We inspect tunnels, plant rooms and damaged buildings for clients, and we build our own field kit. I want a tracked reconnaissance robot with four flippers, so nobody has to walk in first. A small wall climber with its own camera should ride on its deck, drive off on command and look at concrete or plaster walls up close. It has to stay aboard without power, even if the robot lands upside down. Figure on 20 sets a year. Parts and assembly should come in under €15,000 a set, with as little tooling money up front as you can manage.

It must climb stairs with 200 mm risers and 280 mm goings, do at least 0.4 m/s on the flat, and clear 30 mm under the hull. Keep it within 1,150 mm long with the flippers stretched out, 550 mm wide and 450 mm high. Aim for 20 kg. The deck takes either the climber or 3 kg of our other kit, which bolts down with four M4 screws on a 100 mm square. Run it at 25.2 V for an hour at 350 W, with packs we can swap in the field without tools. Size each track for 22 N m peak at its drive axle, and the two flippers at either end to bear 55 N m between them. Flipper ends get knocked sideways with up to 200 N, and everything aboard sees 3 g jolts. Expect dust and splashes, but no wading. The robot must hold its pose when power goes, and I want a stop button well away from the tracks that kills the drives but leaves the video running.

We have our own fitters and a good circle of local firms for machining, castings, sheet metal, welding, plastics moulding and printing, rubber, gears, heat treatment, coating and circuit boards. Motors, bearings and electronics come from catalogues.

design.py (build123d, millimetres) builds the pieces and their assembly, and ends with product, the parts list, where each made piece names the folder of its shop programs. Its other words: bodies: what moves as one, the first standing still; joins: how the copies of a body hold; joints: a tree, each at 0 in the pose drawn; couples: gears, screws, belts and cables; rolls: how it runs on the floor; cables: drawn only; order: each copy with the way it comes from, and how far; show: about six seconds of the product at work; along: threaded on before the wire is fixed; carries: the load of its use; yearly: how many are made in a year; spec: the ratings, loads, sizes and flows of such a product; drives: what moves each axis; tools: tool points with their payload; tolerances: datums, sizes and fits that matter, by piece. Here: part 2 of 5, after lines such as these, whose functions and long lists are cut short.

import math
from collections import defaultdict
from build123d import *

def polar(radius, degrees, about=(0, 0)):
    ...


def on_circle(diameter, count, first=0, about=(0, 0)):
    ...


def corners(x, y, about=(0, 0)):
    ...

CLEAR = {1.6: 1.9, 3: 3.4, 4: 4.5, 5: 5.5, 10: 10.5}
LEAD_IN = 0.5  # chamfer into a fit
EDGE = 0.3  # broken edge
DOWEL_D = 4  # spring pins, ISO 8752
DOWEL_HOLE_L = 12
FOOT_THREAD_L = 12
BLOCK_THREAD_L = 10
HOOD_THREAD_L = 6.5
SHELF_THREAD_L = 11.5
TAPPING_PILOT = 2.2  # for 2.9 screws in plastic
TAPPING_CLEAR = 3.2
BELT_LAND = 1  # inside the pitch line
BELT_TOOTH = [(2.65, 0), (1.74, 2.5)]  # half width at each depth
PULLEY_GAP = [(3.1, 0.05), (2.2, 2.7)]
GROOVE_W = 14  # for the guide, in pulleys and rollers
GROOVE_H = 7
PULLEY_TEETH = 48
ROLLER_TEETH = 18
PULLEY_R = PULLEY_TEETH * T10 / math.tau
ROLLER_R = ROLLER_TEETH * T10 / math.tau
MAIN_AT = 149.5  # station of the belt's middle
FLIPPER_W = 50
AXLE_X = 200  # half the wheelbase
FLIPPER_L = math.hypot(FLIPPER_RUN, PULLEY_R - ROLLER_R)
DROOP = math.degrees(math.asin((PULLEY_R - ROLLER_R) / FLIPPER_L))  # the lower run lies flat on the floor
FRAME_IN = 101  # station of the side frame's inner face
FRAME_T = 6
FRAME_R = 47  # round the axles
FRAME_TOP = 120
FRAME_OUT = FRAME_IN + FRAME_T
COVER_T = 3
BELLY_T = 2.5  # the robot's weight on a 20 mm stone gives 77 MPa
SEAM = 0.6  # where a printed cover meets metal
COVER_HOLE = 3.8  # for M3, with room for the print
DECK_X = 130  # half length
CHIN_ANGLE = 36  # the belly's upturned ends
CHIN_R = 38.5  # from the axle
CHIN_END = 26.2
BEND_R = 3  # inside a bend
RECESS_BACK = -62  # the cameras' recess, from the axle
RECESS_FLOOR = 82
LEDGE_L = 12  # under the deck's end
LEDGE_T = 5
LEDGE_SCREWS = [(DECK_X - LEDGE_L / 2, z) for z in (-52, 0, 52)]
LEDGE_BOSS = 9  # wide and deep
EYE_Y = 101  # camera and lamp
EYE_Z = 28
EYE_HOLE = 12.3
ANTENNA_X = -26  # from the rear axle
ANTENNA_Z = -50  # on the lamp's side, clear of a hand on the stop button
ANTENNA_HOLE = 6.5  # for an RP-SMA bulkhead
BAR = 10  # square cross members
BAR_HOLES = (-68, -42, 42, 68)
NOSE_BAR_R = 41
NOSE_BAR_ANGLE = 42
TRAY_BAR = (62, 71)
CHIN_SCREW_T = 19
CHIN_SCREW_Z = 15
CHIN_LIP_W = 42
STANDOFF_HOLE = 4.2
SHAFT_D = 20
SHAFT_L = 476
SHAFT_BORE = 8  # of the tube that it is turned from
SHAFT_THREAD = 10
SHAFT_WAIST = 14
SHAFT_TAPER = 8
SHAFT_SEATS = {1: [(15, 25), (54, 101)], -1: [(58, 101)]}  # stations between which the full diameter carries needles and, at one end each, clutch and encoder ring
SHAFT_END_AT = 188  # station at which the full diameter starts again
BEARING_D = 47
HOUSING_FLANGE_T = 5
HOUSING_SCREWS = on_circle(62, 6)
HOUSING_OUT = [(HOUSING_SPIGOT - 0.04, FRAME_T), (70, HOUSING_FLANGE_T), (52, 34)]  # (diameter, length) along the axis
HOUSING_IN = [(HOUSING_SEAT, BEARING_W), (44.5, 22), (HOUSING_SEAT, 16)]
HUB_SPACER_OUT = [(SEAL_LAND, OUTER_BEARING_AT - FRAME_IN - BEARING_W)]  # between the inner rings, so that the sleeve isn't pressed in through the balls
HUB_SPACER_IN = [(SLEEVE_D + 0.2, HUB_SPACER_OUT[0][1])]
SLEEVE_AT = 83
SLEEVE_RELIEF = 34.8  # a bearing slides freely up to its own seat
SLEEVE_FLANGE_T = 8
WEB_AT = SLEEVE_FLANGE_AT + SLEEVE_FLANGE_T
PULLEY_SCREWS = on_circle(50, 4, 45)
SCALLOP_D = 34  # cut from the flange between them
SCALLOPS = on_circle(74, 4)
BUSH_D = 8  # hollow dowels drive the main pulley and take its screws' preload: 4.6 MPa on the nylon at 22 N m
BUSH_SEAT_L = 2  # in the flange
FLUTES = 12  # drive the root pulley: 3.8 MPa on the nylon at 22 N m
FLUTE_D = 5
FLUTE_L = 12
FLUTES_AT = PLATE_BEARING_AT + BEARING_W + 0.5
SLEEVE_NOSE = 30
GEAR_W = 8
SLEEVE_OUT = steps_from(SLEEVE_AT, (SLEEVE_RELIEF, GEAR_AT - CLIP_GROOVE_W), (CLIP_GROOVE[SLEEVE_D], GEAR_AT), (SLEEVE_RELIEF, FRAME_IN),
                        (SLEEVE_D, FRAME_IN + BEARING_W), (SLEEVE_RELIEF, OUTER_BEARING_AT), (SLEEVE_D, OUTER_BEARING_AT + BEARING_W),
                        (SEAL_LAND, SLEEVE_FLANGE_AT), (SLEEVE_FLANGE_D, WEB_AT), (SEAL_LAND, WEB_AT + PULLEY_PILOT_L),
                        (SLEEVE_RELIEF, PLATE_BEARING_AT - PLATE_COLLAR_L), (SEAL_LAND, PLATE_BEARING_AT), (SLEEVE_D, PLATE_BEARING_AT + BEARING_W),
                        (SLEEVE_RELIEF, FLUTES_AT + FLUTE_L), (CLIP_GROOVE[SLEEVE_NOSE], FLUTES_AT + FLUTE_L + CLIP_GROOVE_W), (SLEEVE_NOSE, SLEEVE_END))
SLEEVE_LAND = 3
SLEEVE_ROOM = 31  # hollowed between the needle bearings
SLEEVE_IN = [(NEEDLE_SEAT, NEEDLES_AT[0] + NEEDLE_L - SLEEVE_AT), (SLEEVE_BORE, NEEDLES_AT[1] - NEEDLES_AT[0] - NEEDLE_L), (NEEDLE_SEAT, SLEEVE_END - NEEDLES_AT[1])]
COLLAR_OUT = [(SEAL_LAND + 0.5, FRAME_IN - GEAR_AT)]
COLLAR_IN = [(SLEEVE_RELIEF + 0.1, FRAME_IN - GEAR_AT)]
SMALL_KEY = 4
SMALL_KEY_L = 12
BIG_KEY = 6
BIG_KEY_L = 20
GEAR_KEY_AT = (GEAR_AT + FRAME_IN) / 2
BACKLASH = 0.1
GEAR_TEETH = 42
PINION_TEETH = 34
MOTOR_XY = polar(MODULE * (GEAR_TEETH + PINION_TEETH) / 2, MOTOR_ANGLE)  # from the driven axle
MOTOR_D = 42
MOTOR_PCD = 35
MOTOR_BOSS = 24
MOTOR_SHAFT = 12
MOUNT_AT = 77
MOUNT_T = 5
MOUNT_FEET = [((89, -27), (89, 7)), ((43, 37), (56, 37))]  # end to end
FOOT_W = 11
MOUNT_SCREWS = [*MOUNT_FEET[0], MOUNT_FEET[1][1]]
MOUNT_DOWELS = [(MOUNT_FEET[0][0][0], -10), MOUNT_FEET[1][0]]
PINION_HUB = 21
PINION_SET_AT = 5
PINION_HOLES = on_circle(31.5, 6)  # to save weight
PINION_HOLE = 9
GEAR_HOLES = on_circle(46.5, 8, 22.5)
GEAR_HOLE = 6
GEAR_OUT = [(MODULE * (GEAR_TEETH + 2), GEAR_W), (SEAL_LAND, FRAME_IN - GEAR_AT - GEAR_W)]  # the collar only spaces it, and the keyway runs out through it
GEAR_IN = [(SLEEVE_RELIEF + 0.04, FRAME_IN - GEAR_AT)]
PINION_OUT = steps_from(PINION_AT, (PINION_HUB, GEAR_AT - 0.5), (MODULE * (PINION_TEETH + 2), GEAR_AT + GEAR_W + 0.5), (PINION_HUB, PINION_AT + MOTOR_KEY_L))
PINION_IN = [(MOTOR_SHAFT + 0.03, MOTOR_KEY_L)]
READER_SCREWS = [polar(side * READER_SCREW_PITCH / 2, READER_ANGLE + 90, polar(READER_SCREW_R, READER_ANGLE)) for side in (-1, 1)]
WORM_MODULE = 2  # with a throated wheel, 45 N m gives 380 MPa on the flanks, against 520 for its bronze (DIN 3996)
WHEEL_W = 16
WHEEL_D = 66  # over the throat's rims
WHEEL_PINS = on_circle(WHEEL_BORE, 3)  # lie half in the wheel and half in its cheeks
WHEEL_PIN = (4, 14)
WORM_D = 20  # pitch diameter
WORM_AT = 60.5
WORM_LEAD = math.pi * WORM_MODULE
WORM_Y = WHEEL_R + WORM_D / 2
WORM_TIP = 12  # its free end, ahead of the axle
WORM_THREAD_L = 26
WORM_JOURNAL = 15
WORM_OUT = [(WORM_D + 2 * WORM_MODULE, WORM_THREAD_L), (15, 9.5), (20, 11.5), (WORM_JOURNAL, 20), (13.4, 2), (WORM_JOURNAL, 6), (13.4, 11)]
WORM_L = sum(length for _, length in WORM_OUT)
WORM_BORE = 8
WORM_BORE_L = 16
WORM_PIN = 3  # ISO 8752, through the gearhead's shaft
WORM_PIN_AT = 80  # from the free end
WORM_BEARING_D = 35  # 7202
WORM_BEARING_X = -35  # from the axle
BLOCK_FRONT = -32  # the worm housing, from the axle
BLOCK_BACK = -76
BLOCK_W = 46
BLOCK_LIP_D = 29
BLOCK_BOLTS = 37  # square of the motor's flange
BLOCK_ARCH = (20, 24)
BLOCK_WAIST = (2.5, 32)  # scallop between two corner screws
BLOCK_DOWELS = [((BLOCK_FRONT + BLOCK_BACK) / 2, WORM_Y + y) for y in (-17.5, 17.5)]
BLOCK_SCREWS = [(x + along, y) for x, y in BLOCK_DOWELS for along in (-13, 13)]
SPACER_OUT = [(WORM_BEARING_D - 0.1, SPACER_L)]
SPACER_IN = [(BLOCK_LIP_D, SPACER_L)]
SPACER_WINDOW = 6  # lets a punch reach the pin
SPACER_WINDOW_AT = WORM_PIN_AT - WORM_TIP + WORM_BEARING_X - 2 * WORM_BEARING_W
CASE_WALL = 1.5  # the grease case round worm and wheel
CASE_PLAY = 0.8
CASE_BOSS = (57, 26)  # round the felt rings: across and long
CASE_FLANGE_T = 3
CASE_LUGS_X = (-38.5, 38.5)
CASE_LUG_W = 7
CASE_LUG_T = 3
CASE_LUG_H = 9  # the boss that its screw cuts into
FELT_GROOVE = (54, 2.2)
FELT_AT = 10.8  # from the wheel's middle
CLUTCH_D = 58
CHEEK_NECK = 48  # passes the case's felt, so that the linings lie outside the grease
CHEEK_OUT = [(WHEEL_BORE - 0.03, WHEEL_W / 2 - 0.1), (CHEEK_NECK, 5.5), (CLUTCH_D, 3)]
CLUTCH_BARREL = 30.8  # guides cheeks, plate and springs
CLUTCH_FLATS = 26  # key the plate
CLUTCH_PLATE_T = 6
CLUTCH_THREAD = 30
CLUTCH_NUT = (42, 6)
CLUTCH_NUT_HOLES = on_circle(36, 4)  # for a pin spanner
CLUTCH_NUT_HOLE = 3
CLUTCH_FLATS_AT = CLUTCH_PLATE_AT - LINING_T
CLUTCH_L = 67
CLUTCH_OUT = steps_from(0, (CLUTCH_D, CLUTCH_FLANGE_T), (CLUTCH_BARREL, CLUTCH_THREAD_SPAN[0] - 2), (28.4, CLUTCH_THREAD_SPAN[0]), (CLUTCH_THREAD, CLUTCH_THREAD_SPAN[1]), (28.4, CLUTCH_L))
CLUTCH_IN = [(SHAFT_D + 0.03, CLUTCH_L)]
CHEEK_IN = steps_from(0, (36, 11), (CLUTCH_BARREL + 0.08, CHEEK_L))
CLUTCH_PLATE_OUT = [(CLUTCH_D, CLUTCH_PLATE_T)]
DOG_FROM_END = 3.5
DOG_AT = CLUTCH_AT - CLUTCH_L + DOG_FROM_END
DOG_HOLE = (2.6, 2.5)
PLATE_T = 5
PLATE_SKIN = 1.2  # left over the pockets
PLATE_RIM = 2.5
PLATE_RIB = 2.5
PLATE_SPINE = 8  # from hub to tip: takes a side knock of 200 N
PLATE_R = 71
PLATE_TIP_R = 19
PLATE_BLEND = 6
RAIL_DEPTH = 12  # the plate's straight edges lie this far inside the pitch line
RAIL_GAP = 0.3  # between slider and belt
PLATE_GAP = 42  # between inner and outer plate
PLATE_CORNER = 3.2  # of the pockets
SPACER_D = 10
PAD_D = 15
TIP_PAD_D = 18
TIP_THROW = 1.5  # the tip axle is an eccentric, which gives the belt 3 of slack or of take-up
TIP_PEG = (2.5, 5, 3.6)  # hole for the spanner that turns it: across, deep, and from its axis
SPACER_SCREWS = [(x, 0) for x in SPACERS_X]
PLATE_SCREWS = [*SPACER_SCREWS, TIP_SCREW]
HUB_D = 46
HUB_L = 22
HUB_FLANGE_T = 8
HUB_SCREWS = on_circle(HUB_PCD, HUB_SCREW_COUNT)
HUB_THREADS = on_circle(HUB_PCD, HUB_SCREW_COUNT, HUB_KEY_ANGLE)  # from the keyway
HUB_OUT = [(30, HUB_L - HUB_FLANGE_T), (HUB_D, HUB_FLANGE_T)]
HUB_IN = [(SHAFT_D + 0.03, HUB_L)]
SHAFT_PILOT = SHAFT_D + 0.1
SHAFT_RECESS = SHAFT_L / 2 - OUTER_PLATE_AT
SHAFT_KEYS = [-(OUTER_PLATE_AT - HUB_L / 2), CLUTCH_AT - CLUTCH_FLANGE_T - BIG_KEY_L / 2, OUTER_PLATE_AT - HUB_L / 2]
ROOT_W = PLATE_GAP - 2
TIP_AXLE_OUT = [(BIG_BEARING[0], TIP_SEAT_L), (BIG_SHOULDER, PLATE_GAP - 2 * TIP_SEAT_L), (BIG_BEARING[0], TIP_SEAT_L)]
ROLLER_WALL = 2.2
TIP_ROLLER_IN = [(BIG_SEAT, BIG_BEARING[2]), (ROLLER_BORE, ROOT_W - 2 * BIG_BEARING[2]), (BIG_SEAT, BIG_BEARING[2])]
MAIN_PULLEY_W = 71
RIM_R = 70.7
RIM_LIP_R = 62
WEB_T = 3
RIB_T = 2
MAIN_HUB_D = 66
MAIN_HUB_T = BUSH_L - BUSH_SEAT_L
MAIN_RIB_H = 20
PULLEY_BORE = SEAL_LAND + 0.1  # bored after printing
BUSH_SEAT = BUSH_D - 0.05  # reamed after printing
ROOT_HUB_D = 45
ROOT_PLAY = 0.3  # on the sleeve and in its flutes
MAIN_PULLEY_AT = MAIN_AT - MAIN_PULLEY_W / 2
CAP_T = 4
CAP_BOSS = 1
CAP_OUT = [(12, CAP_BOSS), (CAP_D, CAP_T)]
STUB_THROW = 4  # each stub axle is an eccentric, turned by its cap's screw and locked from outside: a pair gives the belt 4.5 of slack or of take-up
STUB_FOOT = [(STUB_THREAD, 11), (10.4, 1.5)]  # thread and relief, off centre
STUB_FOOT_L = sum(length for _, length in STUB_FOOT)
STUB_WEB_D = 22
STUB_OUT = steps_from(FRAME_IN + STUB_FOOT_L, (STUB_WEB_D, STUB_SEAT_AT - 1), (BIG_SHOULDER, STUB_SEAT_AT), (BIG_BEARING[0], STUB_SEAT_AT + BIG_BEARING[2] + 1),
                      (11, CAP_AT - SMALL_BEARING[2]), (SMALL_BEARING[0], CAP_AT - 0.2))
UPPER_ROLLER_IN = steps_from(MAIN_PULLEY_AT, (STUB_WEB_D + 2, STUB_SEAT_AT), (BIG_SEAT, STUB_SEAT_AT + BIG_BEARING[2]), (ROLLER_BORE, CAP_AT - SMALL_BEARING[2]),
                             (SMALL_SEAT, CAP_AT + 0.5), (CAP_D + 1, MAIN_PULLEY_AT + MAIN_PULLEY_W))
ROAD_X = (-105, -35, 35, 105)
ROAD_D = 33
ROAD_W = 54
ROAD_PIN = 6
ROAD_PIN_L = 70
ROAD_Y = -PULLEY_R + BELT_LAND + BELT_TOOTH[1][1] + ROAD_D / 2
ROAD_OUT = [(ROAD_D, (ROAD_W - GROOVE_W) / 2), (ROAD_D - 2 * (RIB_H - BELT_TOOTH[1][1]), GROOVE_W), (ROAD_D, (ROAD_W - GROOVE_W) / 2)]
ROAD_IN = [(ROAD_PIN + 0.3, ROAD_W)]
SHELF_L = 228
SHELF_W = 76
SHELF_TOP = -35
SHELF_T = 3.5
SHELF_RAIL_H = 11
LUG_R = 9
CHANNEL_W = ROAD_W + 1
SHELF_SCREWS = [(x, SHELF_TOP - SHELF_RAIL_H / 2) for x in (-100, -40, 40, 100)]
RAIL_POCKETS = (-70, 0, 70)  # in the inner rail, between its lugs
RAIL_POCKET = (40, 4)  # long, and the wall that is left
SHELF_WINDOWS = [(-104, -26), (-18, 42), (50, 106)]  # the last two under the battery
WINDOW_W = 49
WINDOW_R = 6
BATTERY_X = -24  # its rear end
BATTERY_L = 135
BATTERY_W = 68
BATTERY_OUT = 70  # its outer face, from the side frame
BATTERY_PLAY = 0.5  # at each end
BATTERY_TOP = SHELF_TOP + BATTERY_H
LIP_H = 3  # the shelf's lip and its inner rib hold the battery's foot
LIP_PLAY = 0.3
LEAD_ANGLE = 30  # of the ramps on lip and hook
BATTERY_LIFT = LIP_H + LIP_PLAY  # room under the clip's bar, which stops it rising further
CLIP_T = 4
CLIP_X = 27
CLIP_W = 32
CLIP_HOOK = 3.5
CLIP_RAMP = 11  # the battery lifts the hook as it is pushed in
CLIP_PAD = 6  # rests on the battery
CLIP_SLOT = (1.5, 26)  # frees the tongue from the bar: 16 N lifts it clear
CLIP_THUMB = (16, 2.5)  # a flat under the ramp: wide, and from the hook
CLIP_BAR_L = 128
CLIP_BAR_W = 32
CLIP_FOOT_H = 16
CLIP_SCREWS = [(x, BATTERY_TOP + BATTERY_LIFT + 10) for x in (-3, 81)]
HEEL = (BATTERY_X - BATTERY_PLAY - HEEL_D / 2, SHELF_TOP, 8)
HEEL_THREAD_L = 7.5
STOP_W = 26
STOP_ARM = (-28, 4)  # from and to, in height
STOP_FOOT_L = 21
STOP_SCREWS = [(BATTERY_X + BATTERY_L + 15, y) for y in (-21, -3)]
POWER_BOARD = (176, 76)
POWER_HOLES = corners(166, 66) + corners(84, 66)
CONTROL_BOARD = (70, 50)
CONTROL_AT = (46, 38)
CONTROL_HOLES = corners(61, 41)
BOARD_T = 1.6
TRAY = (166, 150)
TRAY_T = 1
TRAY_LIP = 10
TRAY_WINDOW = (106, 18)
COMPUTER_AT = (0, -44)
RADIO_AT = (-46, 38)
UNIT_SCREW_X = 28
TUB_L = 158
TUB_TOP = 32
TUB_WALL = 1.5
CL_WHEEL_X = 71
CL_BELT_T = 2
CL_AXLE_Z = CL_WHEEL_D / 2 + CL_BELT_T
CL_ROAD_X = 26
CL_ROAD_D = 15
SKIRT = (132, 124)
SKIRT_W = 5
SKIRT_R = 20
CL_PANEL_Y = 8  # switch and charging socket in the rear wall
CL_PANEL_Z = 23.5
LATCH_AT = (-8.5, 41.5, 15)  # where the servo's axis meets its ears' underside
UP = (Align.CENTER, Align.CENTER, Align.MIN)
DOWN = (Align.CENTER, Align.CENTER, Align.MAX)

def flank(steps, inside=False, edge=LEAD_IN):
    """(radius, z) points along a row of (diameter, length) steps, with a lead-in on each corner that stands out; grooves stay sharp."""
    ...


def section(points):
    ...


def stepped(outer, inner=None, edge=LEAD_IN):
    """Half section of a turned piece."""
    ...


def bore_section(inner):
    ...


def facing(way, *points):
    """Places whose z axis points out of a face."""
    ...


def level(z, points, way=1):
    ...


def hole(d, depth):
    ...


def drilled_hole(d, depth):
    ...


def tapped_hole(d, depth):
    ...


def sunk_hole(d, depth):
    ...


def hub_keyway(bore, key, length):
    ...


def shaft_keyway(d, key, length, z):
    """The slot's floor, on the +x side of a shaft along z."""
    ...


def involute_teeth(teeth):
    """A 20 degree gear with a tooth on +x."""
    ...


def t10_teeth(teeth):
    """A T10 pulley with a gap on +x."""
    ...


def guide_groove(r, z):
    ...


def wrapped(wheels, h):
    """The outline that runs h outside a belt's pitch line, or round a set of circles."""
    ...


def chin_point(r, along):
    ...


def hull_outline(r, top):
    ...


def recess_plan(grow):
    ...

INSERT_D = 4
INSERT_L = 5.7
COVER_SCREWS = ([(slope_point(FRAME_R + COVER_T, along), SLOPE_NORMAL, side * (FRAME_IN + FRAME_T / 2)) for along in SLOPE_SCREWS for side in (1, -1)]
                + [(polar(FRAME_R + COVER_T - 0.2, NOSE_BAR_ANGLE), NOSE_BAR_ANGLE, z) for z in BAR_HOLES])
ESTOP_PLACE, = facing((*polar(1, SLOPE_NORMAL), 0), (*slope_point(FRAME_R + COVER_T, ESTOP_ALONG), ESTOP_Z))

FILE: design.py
def end_cover(tail):
    """About its axle: x outward, y up, z across."""
    edge, inside = DECK_X + SEAM - AXLE_X, FRAME_IN - SEAM
    with BuildPart() as envelope:
        extrude(Pos(-AXLE_X, 0) * hull_outline(FRAME_R + COVER_T, FRAME_TOP + COVER_T), FRAME_OUT, both=True)
    with BuildPart() as room:
        extrude(Pos(-AXLE_X, 0) * hull_outline(FRAME_R, FRAME_TOP), FRAME_OUT, both=True)
        extrude(recess_plan(COVER_T), FRAME_TOP, dir=(0, 1, 0), mode=Mode.SUBTRACT)
    with BuildPart() as cover:
        with BuildSketch():
            Polygon((edge, 2 * FRAME_TOP), (edge, 0), chin_point(CHIN_R, 0), chin_point(CHIN_R, 2 * FRAME_R), (2 * FRAME_R, 2 * FRAME_TOP), align=None)
        extrude(amount=FRAME_OUT, both=True)
        add(envelope.part, mode=Mode.INTERSECT)
        add(room.part, mode=Mode.SUBTRACT)
        with Locations((edge - LEDGE_L, FRAME_TOP, 0)):  # ledge for the deck's gasket
            Box(LEDGE_L + 5, LEDGE_T, 2 * inside, align=(Align.MIN, Align.MAX, Align.CENTER))
        with Locations(*facing((0, 1, 0), *[(x - AXLE_X, FRAME_TOP, z) for x, z in LEDGE_SCREWS])):
            Cylinder(LEDGE_BOSS / 2, LEDGE_BOSS, align=DOWN)
            hole(INSERT_D, INSERT_L + 1.5)
        with BuildSketch():  # lip behind the chin
            lip = CHIN_R - BELLY_T
            Polygon(chin_point(lip, 14), chin_point(lip - 9, 14), chin_point(lip - 9, 40), chin_point(CHIN_R, 29), chin_point(CHIN_R, CHIN_END + SEAM), chin_point(lip, CHIN_END + SEAM), align=None)
        extrude(amount=CHIN_LIP_W / 2, both=True)
        with Locations(Rot(0, 0, NOSE_BAR_ANGLE) * Pos(NOSE_BAR_R + BAR / 2, 0)):  # pad on the cross member
            Box(2, BAR, 2 * BAR_HOLES[-1] + 12, align=(Align.MIN, Align.CENTER, Align.CENTER))
        extrude(recess_plan(0), FRAME_TOP, dir=(0, 1, 0), mode=Mode.SUBTRACT)
        with Locations(*[facing((*polar(1, angle), 0), (*at, z))[0] for at, angle, z in COVER_SCREWS]):
            hole(COVER_HOLE, COVER_T + 1.5)
            Cylinder(3.1, 1, align=UP, mode=Mode.SUBTRACT)
        with Locations(*facing((*polar(1, CHIN_ANGLE - 90), 0), *[(*chin_point(lip, CHIN_SCREW_T), side * CHIN_SCREW_Z) for side in (1, -1)])):
            hole(INSERT_D, INSERT_L + 1.5)
        with Locations(*facing((1, 0, 0), (RECESS_BACK, EYE_Y, EYE_Z), (RECESS_BACK, EYE_Y, -EYE_Z))):
            hole(EYE_HOLE, COVER_T)
        if tail:
            with Locations(ESTOP_PLACE):
                hole(ESTOP_D + 0.3, COVER_T)
            with Locations(*facing((0, 1, 0), (ANTENNA_X, RECESS_FLOOR, ANTENNA_Z))):
                hole(ANTENNA_HOLE, COVER_T)
    return cover.part


def make_nose_cover():
    return end_cover(tail=False)


def make_tail_cover():
    return end_cover(tail=True)


TRAY_HOLES = corners(2 * TRAY_BAR[0], 2 * BAR_HOLES[-1])
UNIT_HOLES = [(x + side * UNIT_SCREW_X, y) for x, y in (COMPUTER_AT, RADIO_AT) for side in (1, -1)]
CONTROL_STANDOFFS = [(CONTROL_AT[0] + x, CONTROL_AT[1] + y) for x, y in CONTROL_HOLES]


def make_tray():
    with BuildPart() as tray:
        with BuildSketch(Plane.YZ) as profile:
            w = TRAY[1] / 2 + BEND_R + TRAY_T
            half = [(w, 0), (w, TRAY_LIP + TRAY_T), (w - TRAY_T, TRAY_LIP + TRAY_T), (w - TRAY_T, TRAY_T)]
            Polygon(*half, *[(-x, y) for x, y in half[::-1]], align=None)
            fillet(profile.vertices().group_by(Axis.Y)[1], BEND_R)
            fillet(profile.vertices().group_by(Axis.Y)[0], BEND_R + TRAY_T)
        extrude(amount=TRAY[0] / 2, both=True)
        with BuildSketch():
            SlotOverall(*TRAY_WINDOW)
        extrude(amount=TRAY_T, mode=Mode.SUBTRACT)
        with Locations(*level(TRAY_T, TRAY_HOLES + UNIT_HOLES)):
            hole(CLEAR[3], TRAY_T)
        with Locations(*level(TRAY_T, CONTROL_STANDOFFS)):
            hole(STANDOFF_HOLE, TRAY_T)
    return tray.part


def bare_board(size, holes):
    with BuildPart() as board:
        with BuildSketch():
            Rectangle(*size)
            with Locations(*holes):
                Circle(3.2 / 2, mode=Mode.SUBTRACT)
        extrude(amount=BOARD_T)
    return board.part


def make_power_board():
    return bare_board(POWER_BOARD, POWER_HOLES)


def make_control_board():
    return bare_board(CONTROL_BOARD, CONTROL_HOLES)


# Wheel hubs and track drive

def make_bearing_housing():
    with BuildPart() as housing:
        revolve(stepped(HOUSING_OUT, HOUSING_IN), Axis.Z)
        with Locations(*level(FRAME_T + HOUSING_FLANGE_T, HOUSING_SCREWS)):
            hole(CLEAR[4], HOUSING_FLANGE_T)
    return housing.part


SLEEVE_ROOM_AT = SLEEVE_IN[0][1] + SLEEVE_LAND
SLEEVE_ROOM_L = SLEEVE_IN[1][1] - 2 * SLEEVE_LAND


def flutes(play=0):
    with BuildSketch() as outline:
        with PolarLocations((SLEEVE_NOSE + FLUTE_D) / 2, FLUTES):
            Circle((FLUTE_D - play) / 2)
    return outline.sketch


def make_sleeve():
    with BuildPart() as sleeve:
        revolve(stepped(SLEEVE_OUT, SLEEVE_IN), Axis.Z)
        with Locations((0, 0, SLEEVE_ROOM_AT)):
            Cylinder(SLEEVE_ROOM / 2, SLEEVE_ROOM_L, align=UP, mode=Mode.SUBTRACT)
        extrude(shaft_keyway(SLEEVE_RELIEF, SMALL_KEY, SMALL_KEY_L, GEAR_KEY_AT - SLEEVE_AT), SMALL_KEY, dir=(1, 0, 0), mode=Mode.SUBTRACT)
        extrude(Pos(0, 0, FLUTES_AT - SLEEVE_AT) * flutes(), FLUTE_L, dir=(0, 0, 1), mode=Mode.SUBTRACT)
        with Locations(*level(WEB_AT - SLEEVE_AT, PULLEY_SCREWS)):
            hole(5, SLEEVE_FLANGE_T)
            hole(BUSH_D + 0.05, BUSH_SEAT_L)
        with Locations(*level(WEB_AT - SLEEVE_AT, SCALLOPS)):
            hole(SCALLOP_D, SLEEVE_FLANGE_T)
    return sleeve.part


def make_hub_spacer():
    with BuildPart() as spacer:
        revolve(stepped(HUB_SPACER_OUT, HUB_SPACER_IN, EDGE), Axis.Z)
    return spacer.part


def make_sleeve_collar():
    with BuildPart() as collar:
        revolve(stepped(COLLAR_OUT, COLLAR_IN, EDGE), Axis.Z)
    return collar.part


def make_spur_gear():
    with BuildPart() as gear:
        revolve(stepped(GEAR_OUT, GEAR_IN, EDGE), Axis.Z)
        extrude(involute_teeth(GEAR_TEETH), GEAR_IN[0][1], dir=(0, 0, 1), mode=Mode.INTERSECT)
        hub_keyway(SLEEVE_RELIEF, SMALL_KEY, GEAR_IN[0][1])
        with Locations(*level(GEAR_W, GEAR_HOLES)):
            hole(GEAR_HOLE, GEAR_W)
    return gear.part


def make_pinion():
    with BuildPart() as pinion:
        revolve(stepped(PINION_OUT, PINION_IN, EDGE), Axis.Z)
        extrude(involute_teeth(PINION_TEETH), PINION_IN[0][1], dir=(0, 0, 1), mode=Mode.INTERSECT)
        hub_keyway(MOTOR_SHAFT, SMALL_KEY, PINION_IN[0][1])
        with Locations(*level(PINION_IN[0][1], PINION_HOLES)):
            hole(PINION_HOLE, PINION_IN[0][1])
        with Locations(*facing((0, 1, 0), (0, PINION_HUB / 2, PINION_SET_AT))):
            hole(4, PINION_HUB / 2)
    return pinion.part


MOUNT_H = FRAME_IN - MOUNT_AT
MOUNT_OUTLINE = [(*MOTOR_XY, MOTOR_D / 2 + 2.5), (*MOUNT_FEET[0][0], FOOT_W / 2), (*MOUNT_FEET[0][1], FOOT_W / 2), (*MOUNT_FEET[1][1], FOOT_W / 2), (*READER_SCREWS[1], FOOT_W / 2)]
MOTOR_SCREWS = on_circle(MOTOR_PCD, 4, 45, MOTOR_XY)


def make_motor_mount():
    with BuildPart() as mount:
        extrude(wrapped(MOUNT_OUTLINE, 1), MOUNT_T, dir=(0, 0, 1))
        for ends in MOUNT_FEET:
            extrude(wrapped([(*end, FOOT_W / 2) for end in ends], 0), MOUNT_H, dir=(0, 0, 1))
        with Locations(*level(MOUNT_T, [MOTOR_XY])):
            hole(MOTOR_BOSS + 0.1, MOUNT_T)
        with Locations(*level(MOUNT_T, MOTOR_SCREWS)):
            sunk_hole(4, MOUNT_T)
        with Locations(*level(MOUNT_T, READER_SCREWS)):
            hole(3, MOUNT_T)
        with Locations(*level(MOUNT_H, MOUNT_SCREWS)):
            tapped_hole(5, FOOT_THREAD_L)
        with Locations(*level(MOUNT_H, MOUNT_DOWELS)):
            drilled_hole(DOWEL_D, DOWEL_HOLE_L)
    return mount.part


# Flipper drive

WORM_FLANK = math.tan(math.radians(20))
WORM_ROOT = WORM_D / 2 - 1.2 * WORM_MODULE
WORM_TOOL_TIP = WORM_LEAD / 2 + BACKLASH - 2 * (WORM_D / 2 - WORM_ROOT) * WORM_FLANK
WORM_CHAMFER = (WORM_OUT[0][0] - WORM_OUT[1][0]) / 2  # to the root, so that the thread ends blunt
WORM_CREST = [(WORM_OUT[1][0] / 2, 0), (WORM_OUT[0][0] / 2, WORM_CHAMFER), (WORM_OUT[0][0] / 2, WORM_THREAD_L - WORM_CHAMFER)]


def make_worm():
    top = WORM_OUT[0][0] / 2 + 0.2
    wide = WORM_TOOL_TIP / 2 + (top - WORM_ROOT) * WORM_FLANK
    with BuildPart() as turn:
        sweep(section([(WORM_ROOT, -WORM_TOOL_TIP / 2), (top, -wide), (top, wide), (WORM_ROOT, WORM_TOOL_TIP / 2)]), Edge.make_helix(WORM_LEAD, WORM_LEAD, WORM_D / 2), is_frenet=True)
    with BuildPart() as worm:
        revolve(section([(0, 0), *WORM_CREST, *flank(WORM_OUT)[3:], (0, WORM_L)]), Axis.Z)
        for k in range(-1, math.ceil(WORM_THREAD_L / WORM_LEAD) + 1):
            add(Pos(0, 0, k * WORM_LEAD) * turn.part & Solid.make_cylinder(2 * top, WORM_THREAD_L + 4 + WORM_LEAD, Plane.XY.offset(-WORM_LEAD - 1)), mode=Mode.SUBTRACT)
        with Locations((0, 0, WORM_L)):
            drilled_hole(WORM_BORE + 0.03, WORM_BORE_L)
        with Locations(*facing((1, 0, 0), (WORM_JOURNAL / 2, 0, WORM_PIN_AT))):
            hole(WORM_PIN, WORM_JOURNAL)
    return worm.part


def wheel_pins():
    with BuildSketch() as holes:
        with Locations(*WHEEL_PINS):
            Circle((WHEEL_PIN[0] + 0.04) / 2)
    return holes.sketch


def make_clutch_cheek():
    with BuildPart() as cheek:
        revolve(stepped(CHEEK_OUT, CHEEK_IN, EDGE), Axis.Z)
        extrude(wheel_pins(), CHEEK_OUT[0][1], dir=(0, 0, 1), mode=Mode.SUBTRACT)
    return cheek.part


def flatted_barrel(play=0):
    with BuildSketch() as outline:
        Circle((CLUTCH_BARREL + play) / 2)
        Rectangle(CLUTCH_D, CLUTCH_FLATS + play, mode=Mode.INTERSECT)
    return outline.sketch


def make_clutch_hub():
    with BuildPart() as hub:
        revolve(stepped(CLUTCH_OUT, CLUTCH_IN), Axis.Z)
        hub_keyway(SHAFT_D, BIG_KEY, CLUTCH_L)
        with Locations((0, 0, CLUTCH_FLATS_AT)):
            with PolarLocations(CLUTCH_FLATS / 2, 2, 90):
                Box(CLUTCH_D, CLUTCH_D, CLUTCH_L, align=(Align.MIN, Align.CENTER, Align.MIN), mode=Mode.SUBTRACT)
        with Locations(*facing((-1, 0, 0), (-CLUTCH_THREAD / 2, 0, CLUTCH_L - DOG_FROM_END))):
            hole(4, CLUTCH_THREAD / 2)
    return hub.part


def make_clutch_plate():
    with BuildPart() as plate:
        revolve(stepped(CLUTCH_PLATE_OUT, edge=EDGE), Axis.Z)
        extrude(flatted_barrel(0.1), CLUTCH_PLATE_T, dir=(0, 0, 1), mode=Mode.SUBTRACT)
    return plate.part

def make_clutch_nut():
    with BuildPart() as nut:
        revolve(stepped([CLUTCH_NUT], edge=EDGE), Axis.Z)
        with Locations((0, 0, CLUTCH_NUT[1])):
            hole(CLUTCH_THREAD, CLUTCH_NUT[1])
        with Locations(*level(CLUTCH_NUT[1], CLUTCH_NUT_HOLES)):
            hole(CLUTCH_NUT_HOLE, CLUTCH_NUT[1])
    return nut.part


CASE_ROOM = (WHEEL_D + 2 * CASE_PLAY, WHEEL_W + 2 * CASE_PLAY)
CASE_LUGS = [(x, 0, 0) for x in CASE_LUGS_X]
ON_WORM = Plane(origin=(0, WORM_Y, 0), x_dir=(0, 0, -1), z_dir=(1, 0, 0))


def worm_tunnel(grow):
    """Half section of the room round the worm, whose end follows the worm's chamfer."""
    r, tip, cut = WORM_OUT[0][0] / 2 + grow, WORM_TIP + grow, WORM_CHAMFER + 0.6 * grow
    return ON_WORM.location * section([(0, BLOCK_FRONT), (r, BLOCK_FRONT), (r, tip - cut), (r - cut, tip), (0, tip)])


def case_half(hood):
    """About the axle, in the wheel's middle plane; the halves meet at the axle's height."""
    way, worm = 1 if hood else -1, Axis(ON_WORM.origin, ON_WORM.z_dir)
    with BuildPart() as case:
        Cylinder(CASE_ROOM[0] / 2 + CASE_WALL, CASE_ROOM[1] + 2 * CASE_WALL)
        fillet(case.edges().filter_by(GeomType.CIRCLE), CASE_WALL)
        Cylinder(CASE_BOSS[0] / 2, CASE_BOSS[1])
        split(bisect_by=Plane((0, 0, 0), z_dir=(0, way, 0)))
        with BuildSketch(Plane.XZ):
            SlotCenterToCenter(CASE_LUGS_X[1] - CASE_LUGS_X[0], CASE_LUG_W)
        extrude(amount=CASE_LUG_H if hood else CASE_LUG_T, dir=(0, way, 0))
        with Locations(*facing((0, -way, 0), *CASE_LUGS)):
            hole(TAPPING_PILOT if hood else TAPPING_CLEAR, CASE_LUG_H)
        if hood:
            revolve(worm_tunnel(CASE_PLAY + CASE_WALL), worm)
            with BuildSketch(ON_WORM.offset(BLOCK_FRONT)):
                RectangleRounded(BLOCK_W, BLOCK_W, 3)
                with Locations(*corners(BLOCK_BOLTS, BLOCK_BOLTS)):
                    Circle(CLEAR[3] / 2, mode=Mode.SUBTRACT)
            extrude(amount=CASE_FLANGE_T)
            revolve(worm_tunnel(CASE_PLAY), worm, mode=Mode.SUBTRACT)
        Cylinder(CASE_ROOM[0] / 2, CASE_ROOM[1], mode=Mode.SUBTRACT)
        Cylinder(CHEEK_NECK / 2 + CASE_PLAY / 2, CASE_BOSS[1], mode=Mode.SUBTRACT)
        with Locations((0, 0, FELT_AT), (0, 0, -FELT_AT)):
            Cylinder(FELT_GROOVE[0] / 2, FELT_GROOVE[1], mode=Mode.SUBTRACT)
    return case.part


def make_worm_hood():
    return case_half(hood=True)


def make_worm_sump():
    return case_half(hood=False)


BLOCK_L = BLOCK_FRONT - BLOCK_BACK
BLOCK_FOOT = FRAME_IN - WORM_AT
BLOCK_BORE_L = WORM_BEARING_X - BLOCK_BACK


def on_block_foot(points):
    """From the side's layout to the worm housing, whose z runs along the worm and whose foot is on +x."""
    return [(BLOCK_FOOT, y - WORM_Y, BLOCK_FRONT - x) for x, y in points]


def block_outline():
    with BuildSketch() as outline:
        with Locations(((BLOCK_FOOT - BLOCK_W / 2) / 2, 0)):
            RectangleRounded(BLOCK_FOOT + BLOCK_W / 2, BLOCK_W, 2)
        with Locations((BLOCK_FOOT, 0)):
            RectangleRounded(2 * BLOCK_ARCH[0], BLOCK_ARCH[1], 8.5, mode=Mode.SUBTRACT)
        with PolarLocations(BLOCK_W / 2 - BLOCK_WAIST[0], 3, 90, 270):
            RectangleRounded(BLOCK_ARCH[0], BLOCK_WAIST[1], 8.5, align=(Align.MIN, Align.CENTER), mode=Mode.SUBTRACT)
    return outline.sketch


def make_worm_housing():
    with BuildPart() as block:
        extrude(block_outline(), BLOCK_L, dir=(0, 0, 1))
        with Locations((0, 0, BLOCK_L)):
            hole(WORM_BEARING_D, BLOCK_BORE_L)
            hole(BLOCK_LIP_D, BLOCK_L)
            Cone(WORM_BEARING_D / 2, WORM_BEARING_D / 2 + LEAD_IN, LEAD_IN, align=DOWN, mode=Mode.SUBTRACT)
        with Locations(*level(BLOCK_L, corners(BLOCK_BOLTS, BLOCK_BOLTS))):
            tapped_hole(4, BLOCK_THREAD_L)
        with Locations(*level(0, corners(BLOCK_BOLTS, BLOCK_BOLTS), -1)):
            tapped_hole(3, HOOD_THREAD_L)
        with Locations(*facing((1, 0, 0), *on_block_foot(BLOCK_SCREWS))):
            tapped_hole(5, FOOT_THREAD_L)
        with Locations(*facing((1, 0, 0), *on_block_foot(BLOCK_DOWELS))):
            drilled_hole(DOWEL_D, DOWEL_HOLE_L)
    return block.part


def make_bearing_spacer():
    with BuildPart() as spacer:
        revolve(stepped(SPACER_OUT, SPACER_IN, EDGE), Axis.Z)
        with Locations(*facing((1, 0, 0), (WORM_BEARING_D / 2, 0, SPACER_WINDOW_AT))):
            hole(SPACER_WINDOW, WORM_BEARING_D)
    return spacer.part


SHAFT_THREAD_L = 20
SHAFT_LEAD_IN = 0.8
SHAFT_END = [(SHAFT_WAIST, SHAFT_END_AT - SHAFT_TAPER), (SHAFT_D, SHAFT_END_AT), (SHAFT_D, SHAFT_L / 2 - SHAFT_LEAD_IN), (SHAFT_D - 2 * SHAFT_LEAD_IN, SHAFT_L / 2)]  # (diameter, station)
SHAFT_HALVES = {end: [corner for a, b in seats for corner in ((SHAFT_WAIST, a - SHAFT_TAPER), (SHAFT_D, a), (SHAFT_D, b), (SHAFT_WAIST, b + SHAFT_TAPER))] + SHAFT_END
                for end, seats in SHAFT_SEATS.items()}


def make_flipper_shaft():
    with BuildPart() as shaft:
        revolve(section([(SHAFT_BORE / 2, 0), *[(d / 2, SHAFT_L / 2 + end * z) for end in (-1, 1) for d, z in SHAFT_HALVES[end][::end]], (SHAFT_BORE / 2, SHAFT_L)]), Axis.Z)
        for z in SHAFT_KEYS:
            extrude(shaft_keyway(SHAFT_D, BIG_KEY, BIG_KEY_L, SHAFT_L / 2 + z), BIG_KEY, dir=(1, 0, 0), mode=Mode.SUBTRACT)
        with Locations(*level(SHAFT_L, [(0, 0)]), *level(0, [(0, 0)], -1)):
            tapped_hole(SHAFT_THREAD, SHAFT_THREAD_L)
        with Locations(*facing((-1, 0, 0), (-SHAFT_D / 2, 0, SHAFT_L / 2 + DOG_AT))):
            drilled_hole(*DOG_HOLE)
    return shaft.part


# Flipper

def make_flipper_hub():
    with BuildPart() as hub:
        revolve(stepped(HUB_OUT, HUB_IN), Axis.Z)
        hub_keyway(SHAFT_D, BIG_KEY, HUB_L)
        with Locations(*level(HUB_L, HUB_THREADS)):
            hole(5, HUB_FLANGE_T)
    return hub.part


FLIPPER_WHEELS = [(0, 0, PULLEY_R), (FLIPPER_L, 0, ROLLER_R)]


def plate_outline(inset=0):
    with BuildSketch() as outline:
        add(wrapped(FLIPPER_WHEELS, -RAIL_DEPTH - inset))
        Circle(PLATE_R - inset)
        with Locations((FLIPPER_L, 0)):
            Circle(PLATE_TIP_R - inset)
        if not inset:
            fillet([v for v in outline.vertices() if abs(v.Y) > 1], PLATE_BLEND)
    return outline.sketch


def plate_pocket(pad):
    with BuildSketch() as pocket:
        add(plate_outline(PLATE_RIM))
        Circle(pad / 2, mode=Mode.SUBTRACT)
        with Locations(*SPACER_SCREWS):
            Circle(PAD_D / 2, mode=Mode.SUBTRACT)
        with Locations((FLIPPER_L, 0)):
            Circle(TIP_PAD_D / 2, mode=Mode.SUBTRACT)
        Rectangle(2 * FLIPPER_L, PLATE_SPINE, align=(Align.MIN, Align.CENTER), mode=Mode.SUBTRACT)
        Rectangle(2 * PLATE_R, PLATE_RIB, mode=Mode.SUBTRACT)
        Rectangle(PLATE_RIB, 2 * PLATE_R, mode=Mode.SUBTRACT)
        fillet([v for v in pocket.vertices() if min(abs(v.X), abs(v.Y)) < PLATE_SPINE], PLATE_CORNER)
    return pocket.sketch


def make_outer_plate():
    with BuildPart() as plate:
        extrude(plate_outline(), PLATE_T, dir=(0, 0, 1))
        extrude(plate_pocket(HUB_D), PLATE_T - PLATE_SKIN, dir=(0, 0, 1), mode=Mode.SUBTRACT)
        with Locations(*level(PLATE_T, PLATE_SCREWS + HUB_SCREWS)):
            sunk_hole(5, PLATE_T)
        with Locations((0, 0, PLATE_T)):
            hole(CLEAR[SHAFT_THREAD], PLATE_T)
        Cylinder(SHAFT_PILOT / 2, SHAFT_RECESS, align=UP, mode=Mode.SUBTRACT)  # pilot on the shaft's end
    return plate.part


INNER_PAD_D = BEARING_D + 10
INNER_SCREWS = [(x, -y) for x, y in PLATE_SCREWS]


def make_inner_plate():
    with BuildPart() as plate:
        extrude(plate_outline(), PLATE_T, dir=(0, 0, 1))
        extrude(plate_pocket(INNER_PAD_D), PLATE_T - PLATE_SKIN, dir=(0, 0, 1), mode=Mode.SUBTRACT)
        with Locations(*level(PLATE_T, INNER_SCREWS)):
            sunk_hole(5, PLATE_T)
        revolve(bore_section([(BEARING_D, PLATE_T)]), Axis.Z, mode=Mode.SUBTRACT)  # H7: slides onto its bearing
    return plate.part


RAIL_ENDS = (48, FLIPPER_L - 13)
RAIL_DIMPLES = [polar(along, -DROOP, polar(PULLEY_R - 8, 90 - DROOP)) for along in (56, 230)]


def make_slider():
    """Two rails under the belt, tied by webs round the spacers."""
    face, floor, seat, wall = -BELT_LAND - BELT_TOOTH[1][1] - RAIL_GAP, -BELT_LAND - GROOVE_H, -RAIL_DEPTH + 0.4, 1.8
    with BuildPart() as slider:
        extrude(wrapped(FLIPPER_WHEELS, face), PLATE_GAP / 2 + PLATE_T, both=True)
        extrude(wrapped(FLIPPER_WHEELS, seat), PLATE_GAP / 2 + PLATE_T, both=True, mode=Mode.SUBTRACT)
        with BuildSketch():  # groove for the belt's guide
            add(wrapped(FLIPPER_WHEELS, 0))
            add(wrapped(FLIPPER_WHEELS, floor), mode=Mode.SUBTRACT)
        extrude(amount=GROOVE_W / 2, both=True, mode=Mode.SUBTRACT)
        for side in (1, -1):  # cored from inside
            extrude(Pos(0, 0, side * (GROOVE_W / 2 + wall)) * wrapped(FLIPPER_WHEELS, face - wall), PLATE_GAP / 2 - GROOVE_W / 2 - wall, dir=(0, 0, side), mode=Mode.SUBTRACT)
        extrude(wrapped(FLIPPER_WHEELS, floor - wall), PLATE_GAP / 2, both=True, mode=Mode.SUBTRACT)
        with BuildSketch():  # webs
            with Locations(*SPACER_SCREWS):
                Rectangle(3, 2 * PULLEY_R)
            add(wrapped(FLIPPER_WHEELS, floor - wall / 2), mode=Mode.INTERSECT)
        extrude(amount=GROOVE_W / 2 + wall, both=True)
        with Locations(*SPACER_SCREWS):
            Cylinder(PAD_D / 2, PLATE_GAP - 0.6)
            Cylinder(SPACER_D / 2 + 0.3, PLATE_GAP, mode=Mode.SUBTRACT)
        with BuildSketch():
            Circle(PULLEY_R + 1)
            with Locations((FLIPPER_L, 0)):
                Circle(ROLLER_R + 1 + TIP_THROW)
            with Locations((RAIL_ENDS[0], 0)):
                Rectangle(2 * PULLEY_R, 4 * PULLEY_R, align=(Align.MAX, Align.CENTER))
            with Locations((RAIL_ENDS[1], 0)):
                Rectangle(2 * PULLEY_R, 4 * PULLEY_R, align=(Align.MIN, Align.CENTER))
        extrude(amount=FLIPPER_W, both=True, mode=Mode.SUBTRACT)
        with Locations(*level(-PLATE_GAP / 2 - PLATE_T, [(x, side * y) for x, y in RAIL_DIMPLES for side in (1, -1)], -1)):
            hole(3.5, 3)
    return slider.part


SPACER_THREAD_L = 12
FLIPPER_SPACER_OUT = [(SPACER_D, PLATE_GAP)]


def tapped_both_ends(steps, throw=0):
    with BuildPart() as pin:
        revolve(stepped(steps, edge=EDGE), Axis.Z)
        with Locations(*level(PLATE_GAP, [(throw, 0)]), *level(0, [(throw, 0)], -1)):
            tapped_hole(5, SPACER_THREAD_L)
    return pin.part


def make_flipper_spacer():
    return tapped_both_ends(FLIPPER_SPACER_OUT)


def make_tip_axle():
    with BuildPart() as axle:
        add(tapped_both_ends(TIP_AXLE_OUT, TIP_THROW))
        with Locations((-TIP_PEG[2], 0, PLATE_GAP)):
            drilled_hole(*TIP_PEG[:2])
    return axle.part


# Pulleys and rollers

def rim_room(width, lip):
    """The hollow of a pulley's rim, which is thicker under the guide groove."""
    middle, under = width / 2, PULLEY_R - BELT_LAND - GROOVE_H - 2
    start = [(0, 0), (RIM_LIP_R, 0), (RIM_LIP_R, 3), (RIM_R, 6)] if lip else [(0, 0), (RIM_R, 0)]
    return section(start + [(RIM_R, middle - GROOVE_W / 2 - 5), (under, middle - GROOVE_W / 2 - 1), (under, middle + GROOVE_W / 2 + 1), (RIM_R, middle + GROOVE_W / 2 + 5), (RIM_R, width), (0, width)])


def spoked_web(hub):
    with BuildSketch() as web:
        Circle(RIM_R + 1)
        Circle(RIM_LIP_R, mode=Mode.SUBTRACT)
        Circle(hub / 2 + 3)
        with PolarLocations(RIM_R / 2, 6):
            Rectangle(RIM_R - 1, 16)
    return web.sketch


MAIN_WEB_AT = WEB_AT - MAIN_PULLEY_AT


def make_main_pulley():
    with BuildPart() as pulley:
        extrude(t10_teeth(PULLEY_TEETH), MAIN_PULLEY_W, dir=(0, 0, 1))
        revolve(rim_room(MAIN_PULLEY_W, True), Axis.Z, mode=Mode.SUBTRACT)
        extrude(Pos(0, 0, MAIN_WEB_AT) * spoked_web(MAIN_HUB_D), WEB_T, dir=(0, 0, 1))
        with Locations((0, 0, MAIN_WEB_AT)):  # ribs and a cupped hub
            with PolarLocations(RIM_R / 2 + 0.5, 6):
                Box(RIM_R, RIB_T, MAIN_RIB_H, align=UP)
            Cylinder(MAIN_HUB_D / 2, MAIN_RIB_H, align=UP)
        with Locations((0, 0, MAIN_WEB_AT + MAIN_HUB_T)):
            Cylinder(MAIN_HUB_D / 2 - RIB_T, MAIN_RIB_H, align=UP, mode=Mode.SUBTRACT)
        revolve(guide_groove(PULLEY_R, MAIN_PULLEY_W / 2), Axis.Z, mode=Mode.SUBTRACT)
        revolve(Pos(0, 0, MAIN_WEB_AT) * bore_section([(PULLEY_BORE, MAIN_HUB_T)]), Axis.Z, mode=Mode.SUBTRACT)
        with Locations(*level(MAIN_WEB_AT + MAIN_HUB_T, PULLEY_SCREWS)):
            hole(BUSH_SEAT, MAIN_HUB_T)
    return pulley.part


def make_root_pulley():
    with BuildPart() as pulley:
        extrude(t10_teeth(PULLEY_TEETH), ROOT_W, dir=(0, 0, 1))
        revolve(rim_room(ROOT_W, False), Axis.Z, mode=Mode.SUBTRACT)
        extrude(spoked_web(ROOT_HUB_D), WEB_T, dir=(0, 0, 1))
        with BuildSketch(Plane.XZ) as rib:
            Polygon((ROOT_HUB_D / 2 - 0.5, 0), (RIM_R + 0.5, 0), (RIM_R + 0.5, ROOT_W - 12), (ROOT_HUB_D / 2 - 0.5, FLUTE_L - 0.5), align=None)
        extrude([Rot(0, 0, 60 * k) * rib.face().moved(Location(Plane.XZ)) for k in range(6)], RIB_T / 2, both=True)
        Cylinder(ROOT_HUB_D / 2, FLUTE_L, align=UP)
        revolve(guide_groove(PULLEY_R, ROOT_W / 2), Axis.Z, mode=Mode.SUBTRACT)
        revolve(bore_section([(SLEEVE_RELIEF + ROOT_PLAY, FLUTE_L)]), Axis.Z, mode=Mode.SUBTRACT)
        extrude(flutes(ROOT_PLAY), FLUTE_L, dir=(0, 0, 1))  # lobes for the sleeve's flutes
    return pulley.part


def toothed_roller(width, inner):
    narrow = inner.index(min(inner))
    start = sum(length for _, length in inner[:narrow]) + ROLLER_WALL
    end = start + inner[narrow][1] - 2 * ROLLER_WALL
    with BuildPart() as roller:
        extrude(t10_teeth(ROLLER_TEETH), width, dir=(0, 0, 1))
        revolve(guide_groove(ROLLER_R, width / 2), Axis.Z, mode=Mode.SUBTRACT)
        revolve(bore_section(inner), Axis.Z, mode=Mode.SUBTRACT)
        with Locations((0, 0, start)):  # hollow between the bearings
            Cylinder(ROLLER_R - BELT_LAND - GROOVE_H - ROLLER_WALL, end - start, align=UP, mode=Mode.SUBTRACT)
        for a, b in ((start, (width - GROOVE_W) / 2 - ROLLER_WALL), ((width + GROOVE_W) / 2 + ROLLER_WALL, end)):
            with Locations((0, 0, a)):
                Cylinder(ROLLER_R - BELT_LAND - PULLEY_GAP[1][1] - ROLLER_WALL, b - a, align=UP, mode=Mode.SUBTRACT)
    return roller.part


def make_tip_roller():
    return toothed_roller(ROOT_W, TIP_ROLLER_IN)


def make_upper_roller():
    return toothed_roller(MAIN_PULLEY_W, UPPER_ROLLER_IN)


STUB_L = STUB_FOOT_L + sum(length for _, length in STUB_OUT)


def make_stub_axle():
    with BuildPart() as axle:
        revolve(Pos(0, 0, STUB_FOOT_L) * section([(0, 0), (STUB_WEB_D / 2, 0), *flank(STUB_OUT, edge=EDGE)[2:], (0, STUB_L - STUB_FOOT_L)]), Axis.Z)
        foot = [*flank(STUB_FOOT)[:3], (STUB_FOOT[1][0] / 2, STUB_FOOT[0][1]), (STUB_FOOT[1][0] / 2, STUB_FOOT_L), (0, STUB_FOOT_L), (0, 0)]
        revolve(Pos(STUB_THROW, 0) * section(foot), Axis((STUB_THROW, 0, 0), (0, 0, 1)))
        with Locations((0, 0, STUB_L)):
            tapped_hole(5, SPACER_THREAD_L)
    return axle.part


def make_roller_cap():
    with BuildPart() as cap:
        revolve(stepped(CAP_OUT, edge=EDGE), Axis.Z)
        with Locations((0, 0, CAP_BOSS + CAP_T)):
            sunk_hole(5, CAP_BOSS + CAP_T)
    return cap.part


ROAD_CORE_L = ROAD_OUT[0][1] - ROLLER_WALL


def make_road_roller():
    with BuildPart() as roller:
        revolve(stepped(ROAD_OUT, ROAD_IN), Axis.Z)
        with BuildSketch(Plane.XY, Plane.XY.offset(ROAD_W - ROAD_CORE_L)):  # cored from both ends
            Circle(ROAD_D / 2 - ROLLER_WALL)
            Circle(ROAD_PIN, mode=Mode.SUBTRACT)
        extrude(amount=ROAD_CORE_L, mode=Mode.SUBTRACT)
    return roller.part


CHANNEL_AT = MAIN_AT - FRAME_OUT
LUG_BLEND = 5.5
LIP_SEAT = (BATTERY_OUT - BATTERY_W - LIP_PLAY, BATTERY_OUT + LIP_PLAY)  # between rib and lip
LIP_RAMP = LIP_H / math.tan(math.radians(LEAD_ANGLE))


def track_frame_profile():
    with BuildSketch() as profile:
        with Locations((0, SHELF_TOP)):
            Rectangle(SHELF_L, SHELF_RAIL_H, align=(Align.CENTER, Align.MAX))
        with Locations(*[(x, ROAD_Y) for x in ROAD_X]):
            Circle(LUG_R)
            Rectangle(2 * LUG_R, SHELF_TOP - ROAD_Y, align=(Align.CENTER, Align.MIN))
        fillet([v for v in profile.vertices() if abs(v.Y - SHELF_TOP + SHELF_RAIL_H) < 0.01 and abs(v.X) < SHELF_L / 2 - 1], LUG_BLEND)
    return profile.sketch


def rail_pockets():
    with BuildSketch() as pockets:
        with Locations(*[(x, RAIL_POCKET[1]) for x in RAIL_POCKETS]):
            RectangleRounded(RAIL_POCKET[0], CHANNEL_W / 2, WINDOW_R, align=(Align.CENTER, Align.MIN))
    return Plane.XZ.offset(SHELF_T - SHELF_TOP) * pockets.sketch


def make_track_frame():
    with BuildPart() as frame:
        extrude(track_frame_profile(), SHELF_W, dir=(0, 0, 1))
        with BuildSketch(Plane.YZ):
            with Locations((SHELF_TOP, 0)):
                Rectangle(LIP_H, LIP_SEAT[0], align=(Align.MIN, Align.MIN))
                Polygon((0, LIP_SEAT[1]), (LIP_H, LIP_SEAT[1]), (LIP_H, SHELF_W - LIP_RAMP), (0, SHELF_W), align=None)
        extrude(amount=SHELF_L / 2, both=True)
        with Locations((0, SHELF_TOP - SHELF_T, CHANNEL_AT)):
            Box(SHELF_L, ROAD_D, CHANNEL_W, align=(Align.CENTER, Align.MAX, Align.CENTER), mode=Mode.SUBTRACT)
        with BuildSketch(Plane.XZ.offset(-SHELF_TOP)):
            for a, b in SHELF_WINDOWS:
                with Locations(((a + b) / 2, CHANNEL_AT)):
                    RectangleRounded(b - a, WINDOW_W, WINDOW_R)
        extrude(amount=SHELF_T, mode=Mode.SUBTRACT)
        extrude(rail_pockets(), SHELF_RAIL_H, dir=(0, -1, 0), mode=Mode.SUBTRACT)
        with Locations((0, SHELF_TOP - SHELF_RAIL_H, 0)):  # the inner lugs end with the pins
            Box(2 * SHELF_L, ROAD_D, SHELF_W - ROAD_PIN_L, align=(Align.CENTER, Align.MAX, Align.MIN), mode=Mode.SUBTRACT)
        with Locations(*level(SHELF_W, [(x, ROAD_Y) for x in ROAD_X])):
            hole(ROAD_PIN, SHELF_W)
        with Locations(*level(0, SHELF_SCREWS, -1)):
            tapped_hole(5, SHELF_THREAD_L)
        with Locations(*facing((0, 1, 0), HEEL)):
            tapped_hole(4, HEEL_THREAD_L)
    return frame.part


def make_battery_clip():
    """A sprung tongue that hooks over the battery, on a bar that stops it above and behind."""
    corner, seat, hook, nose = (Align.MIN, Align.MIN, Align.MIN), BATTERY_TOP + BATTERY_LIFT, BATTERY_TOP - CLIP_HOOK, BATTERY_OUT + 0.3
    with BuildPart() as clip:
        with Locations((BATTERY_X - BATTERY_PLAY - CLIP_T, seat, 0)):
            Box(CLIP_BAR_L, CLIP_T, CLIP_BAR_W, align=corner)
            Box(CLIP_BAR_L, CLIP_FOOT_H, CLIP_T, align=corner)
            Box(CLIP_T, BATTERY_LIFT + CLIP_T, CLIP_BAR_W, align=(Align.MIN, Align.MAX, Align.MIN))
        with Locations((CLIP_X, seat, CLIP_BAR_W)):
            Box(CLIP_W + 2 * CLIP_SLOT[0], CLIP_T, CLIP_SLOT[1], align=(Align.CENTER, Align.MIN, Align.MAX), mode=Mode.SUBTRACT)
        with BuildSketch(Plane.YZ.offset(CLIP_X)):
            Polygon((seat, 0), (seat + CLIP_T, 0), (seat + CLIP_T, nose + CLIP_RAMP), (hook + CLIP_RAMP * math.tan(math.radians(LEAD_ANGLE)), nose + CLIP_RAMP), (hook, nose),
                    (hook, BATTERY_OUT), (BATTERY_TOP, BATTERY_OUT), (BATTERY_TOP, BATTERY_OUT - CLIP_PAD), (seat, BATTERY_OUT - 2 * CLIP_PAD), align=None)
        extrude(amount=CLIP_W / 2, both=True)
        with Locations((CLIP_X, seat, BATTERY_OUT + CLIP_THUMB[1])):
            Box(CLIP_THUMB[0], CLIP_FOOT_H, CLIP_RAMP, align=(Align.CENTER, Align.MAX, Align.MIN), mode=Mode.SUBTRACT)
        with Locations(*level(CLIP_T, CLIP_SCREWS)):
            hole(CLEAR[4], CLIP_T)
    return clip.part


def make_battery_stop():
    x = BATTERY_X + BATTERY_L + BATTERY_PLAY
    with BuildPart() as stop:
        with BuildSketch(Plane.YZ.offset(x)) as blade:
            Polygon((STOP_ARM[0], 0), (STOP_ARM[1], 0), (STOP_ARM[1], BATTERY_OUT - STOP_W), (BATTERY_TOP - 6, BATTERY_OUT - STOP_W), (BATTERY_TOP - 6, BATTERY_OUT), (STOP_ARM[0], BATTERY_OUT), align=None)
            fillet([v for v in blade.vertices() if v.Y > 0], 3)
        extrude(amount=CLIP_T)
        with Locations((x, STOP_ARM[0], 0)):
            Box(STOP_FOOT_L, STOP_ARM[1] - STOP_ARM[0], CLIP_T, align=(Align.MIN, Align.MIN, Align.MIN))
        with Locations(*level(CLIP_T, STOP_SCREWS)):
            hole(CLEAR[4], CLIP_T)
    return stop.part


# Wall climber

CL_ROAD_Z = CL_BELT_T + CL_ROAD_D / 2
CL_PINS = [(CL_WHEEL_X, CL_AXLE_Z), (CL_ROAD_X, CL_ROAD_Z), (-CL_ROAD_X, CL_ROAD_Z)]
MICRO_SCREW_Z = 4.5  # N20 gear motor
MICRO_SHAFT = 3
MICRO_GEARBOX_L = 9
MICRO_L = 25
TAPPING_DEPTH = 10
SPIDER_T = 4
LID_TOP = TUB_TOP + TUB_WALL


def skirt_outline():
    with BuildSketch() as outline:
        RectangleRounded(*SKIRT, SKIRT_R)
        RectangleRounded(SKIRT[0] - 2 * SKIRT_W, SKIRT[1] - 2 * SKIRT_W, SKIRT_R - SKIRT_W, mode=Mode.SUBTRACT)
    return outline.sketch


CL_PANEL = facing((-1, 0, 0), *[(-TUB_L / 2, side * CL_PANEL_Y, CL_PANEL_Z) for side in (1, -1)])
LATCH_PLACE = Location(Plane(LATCH_AT, x_dir=(0, -1, 0), z_dir=(-1, 0, 0)))
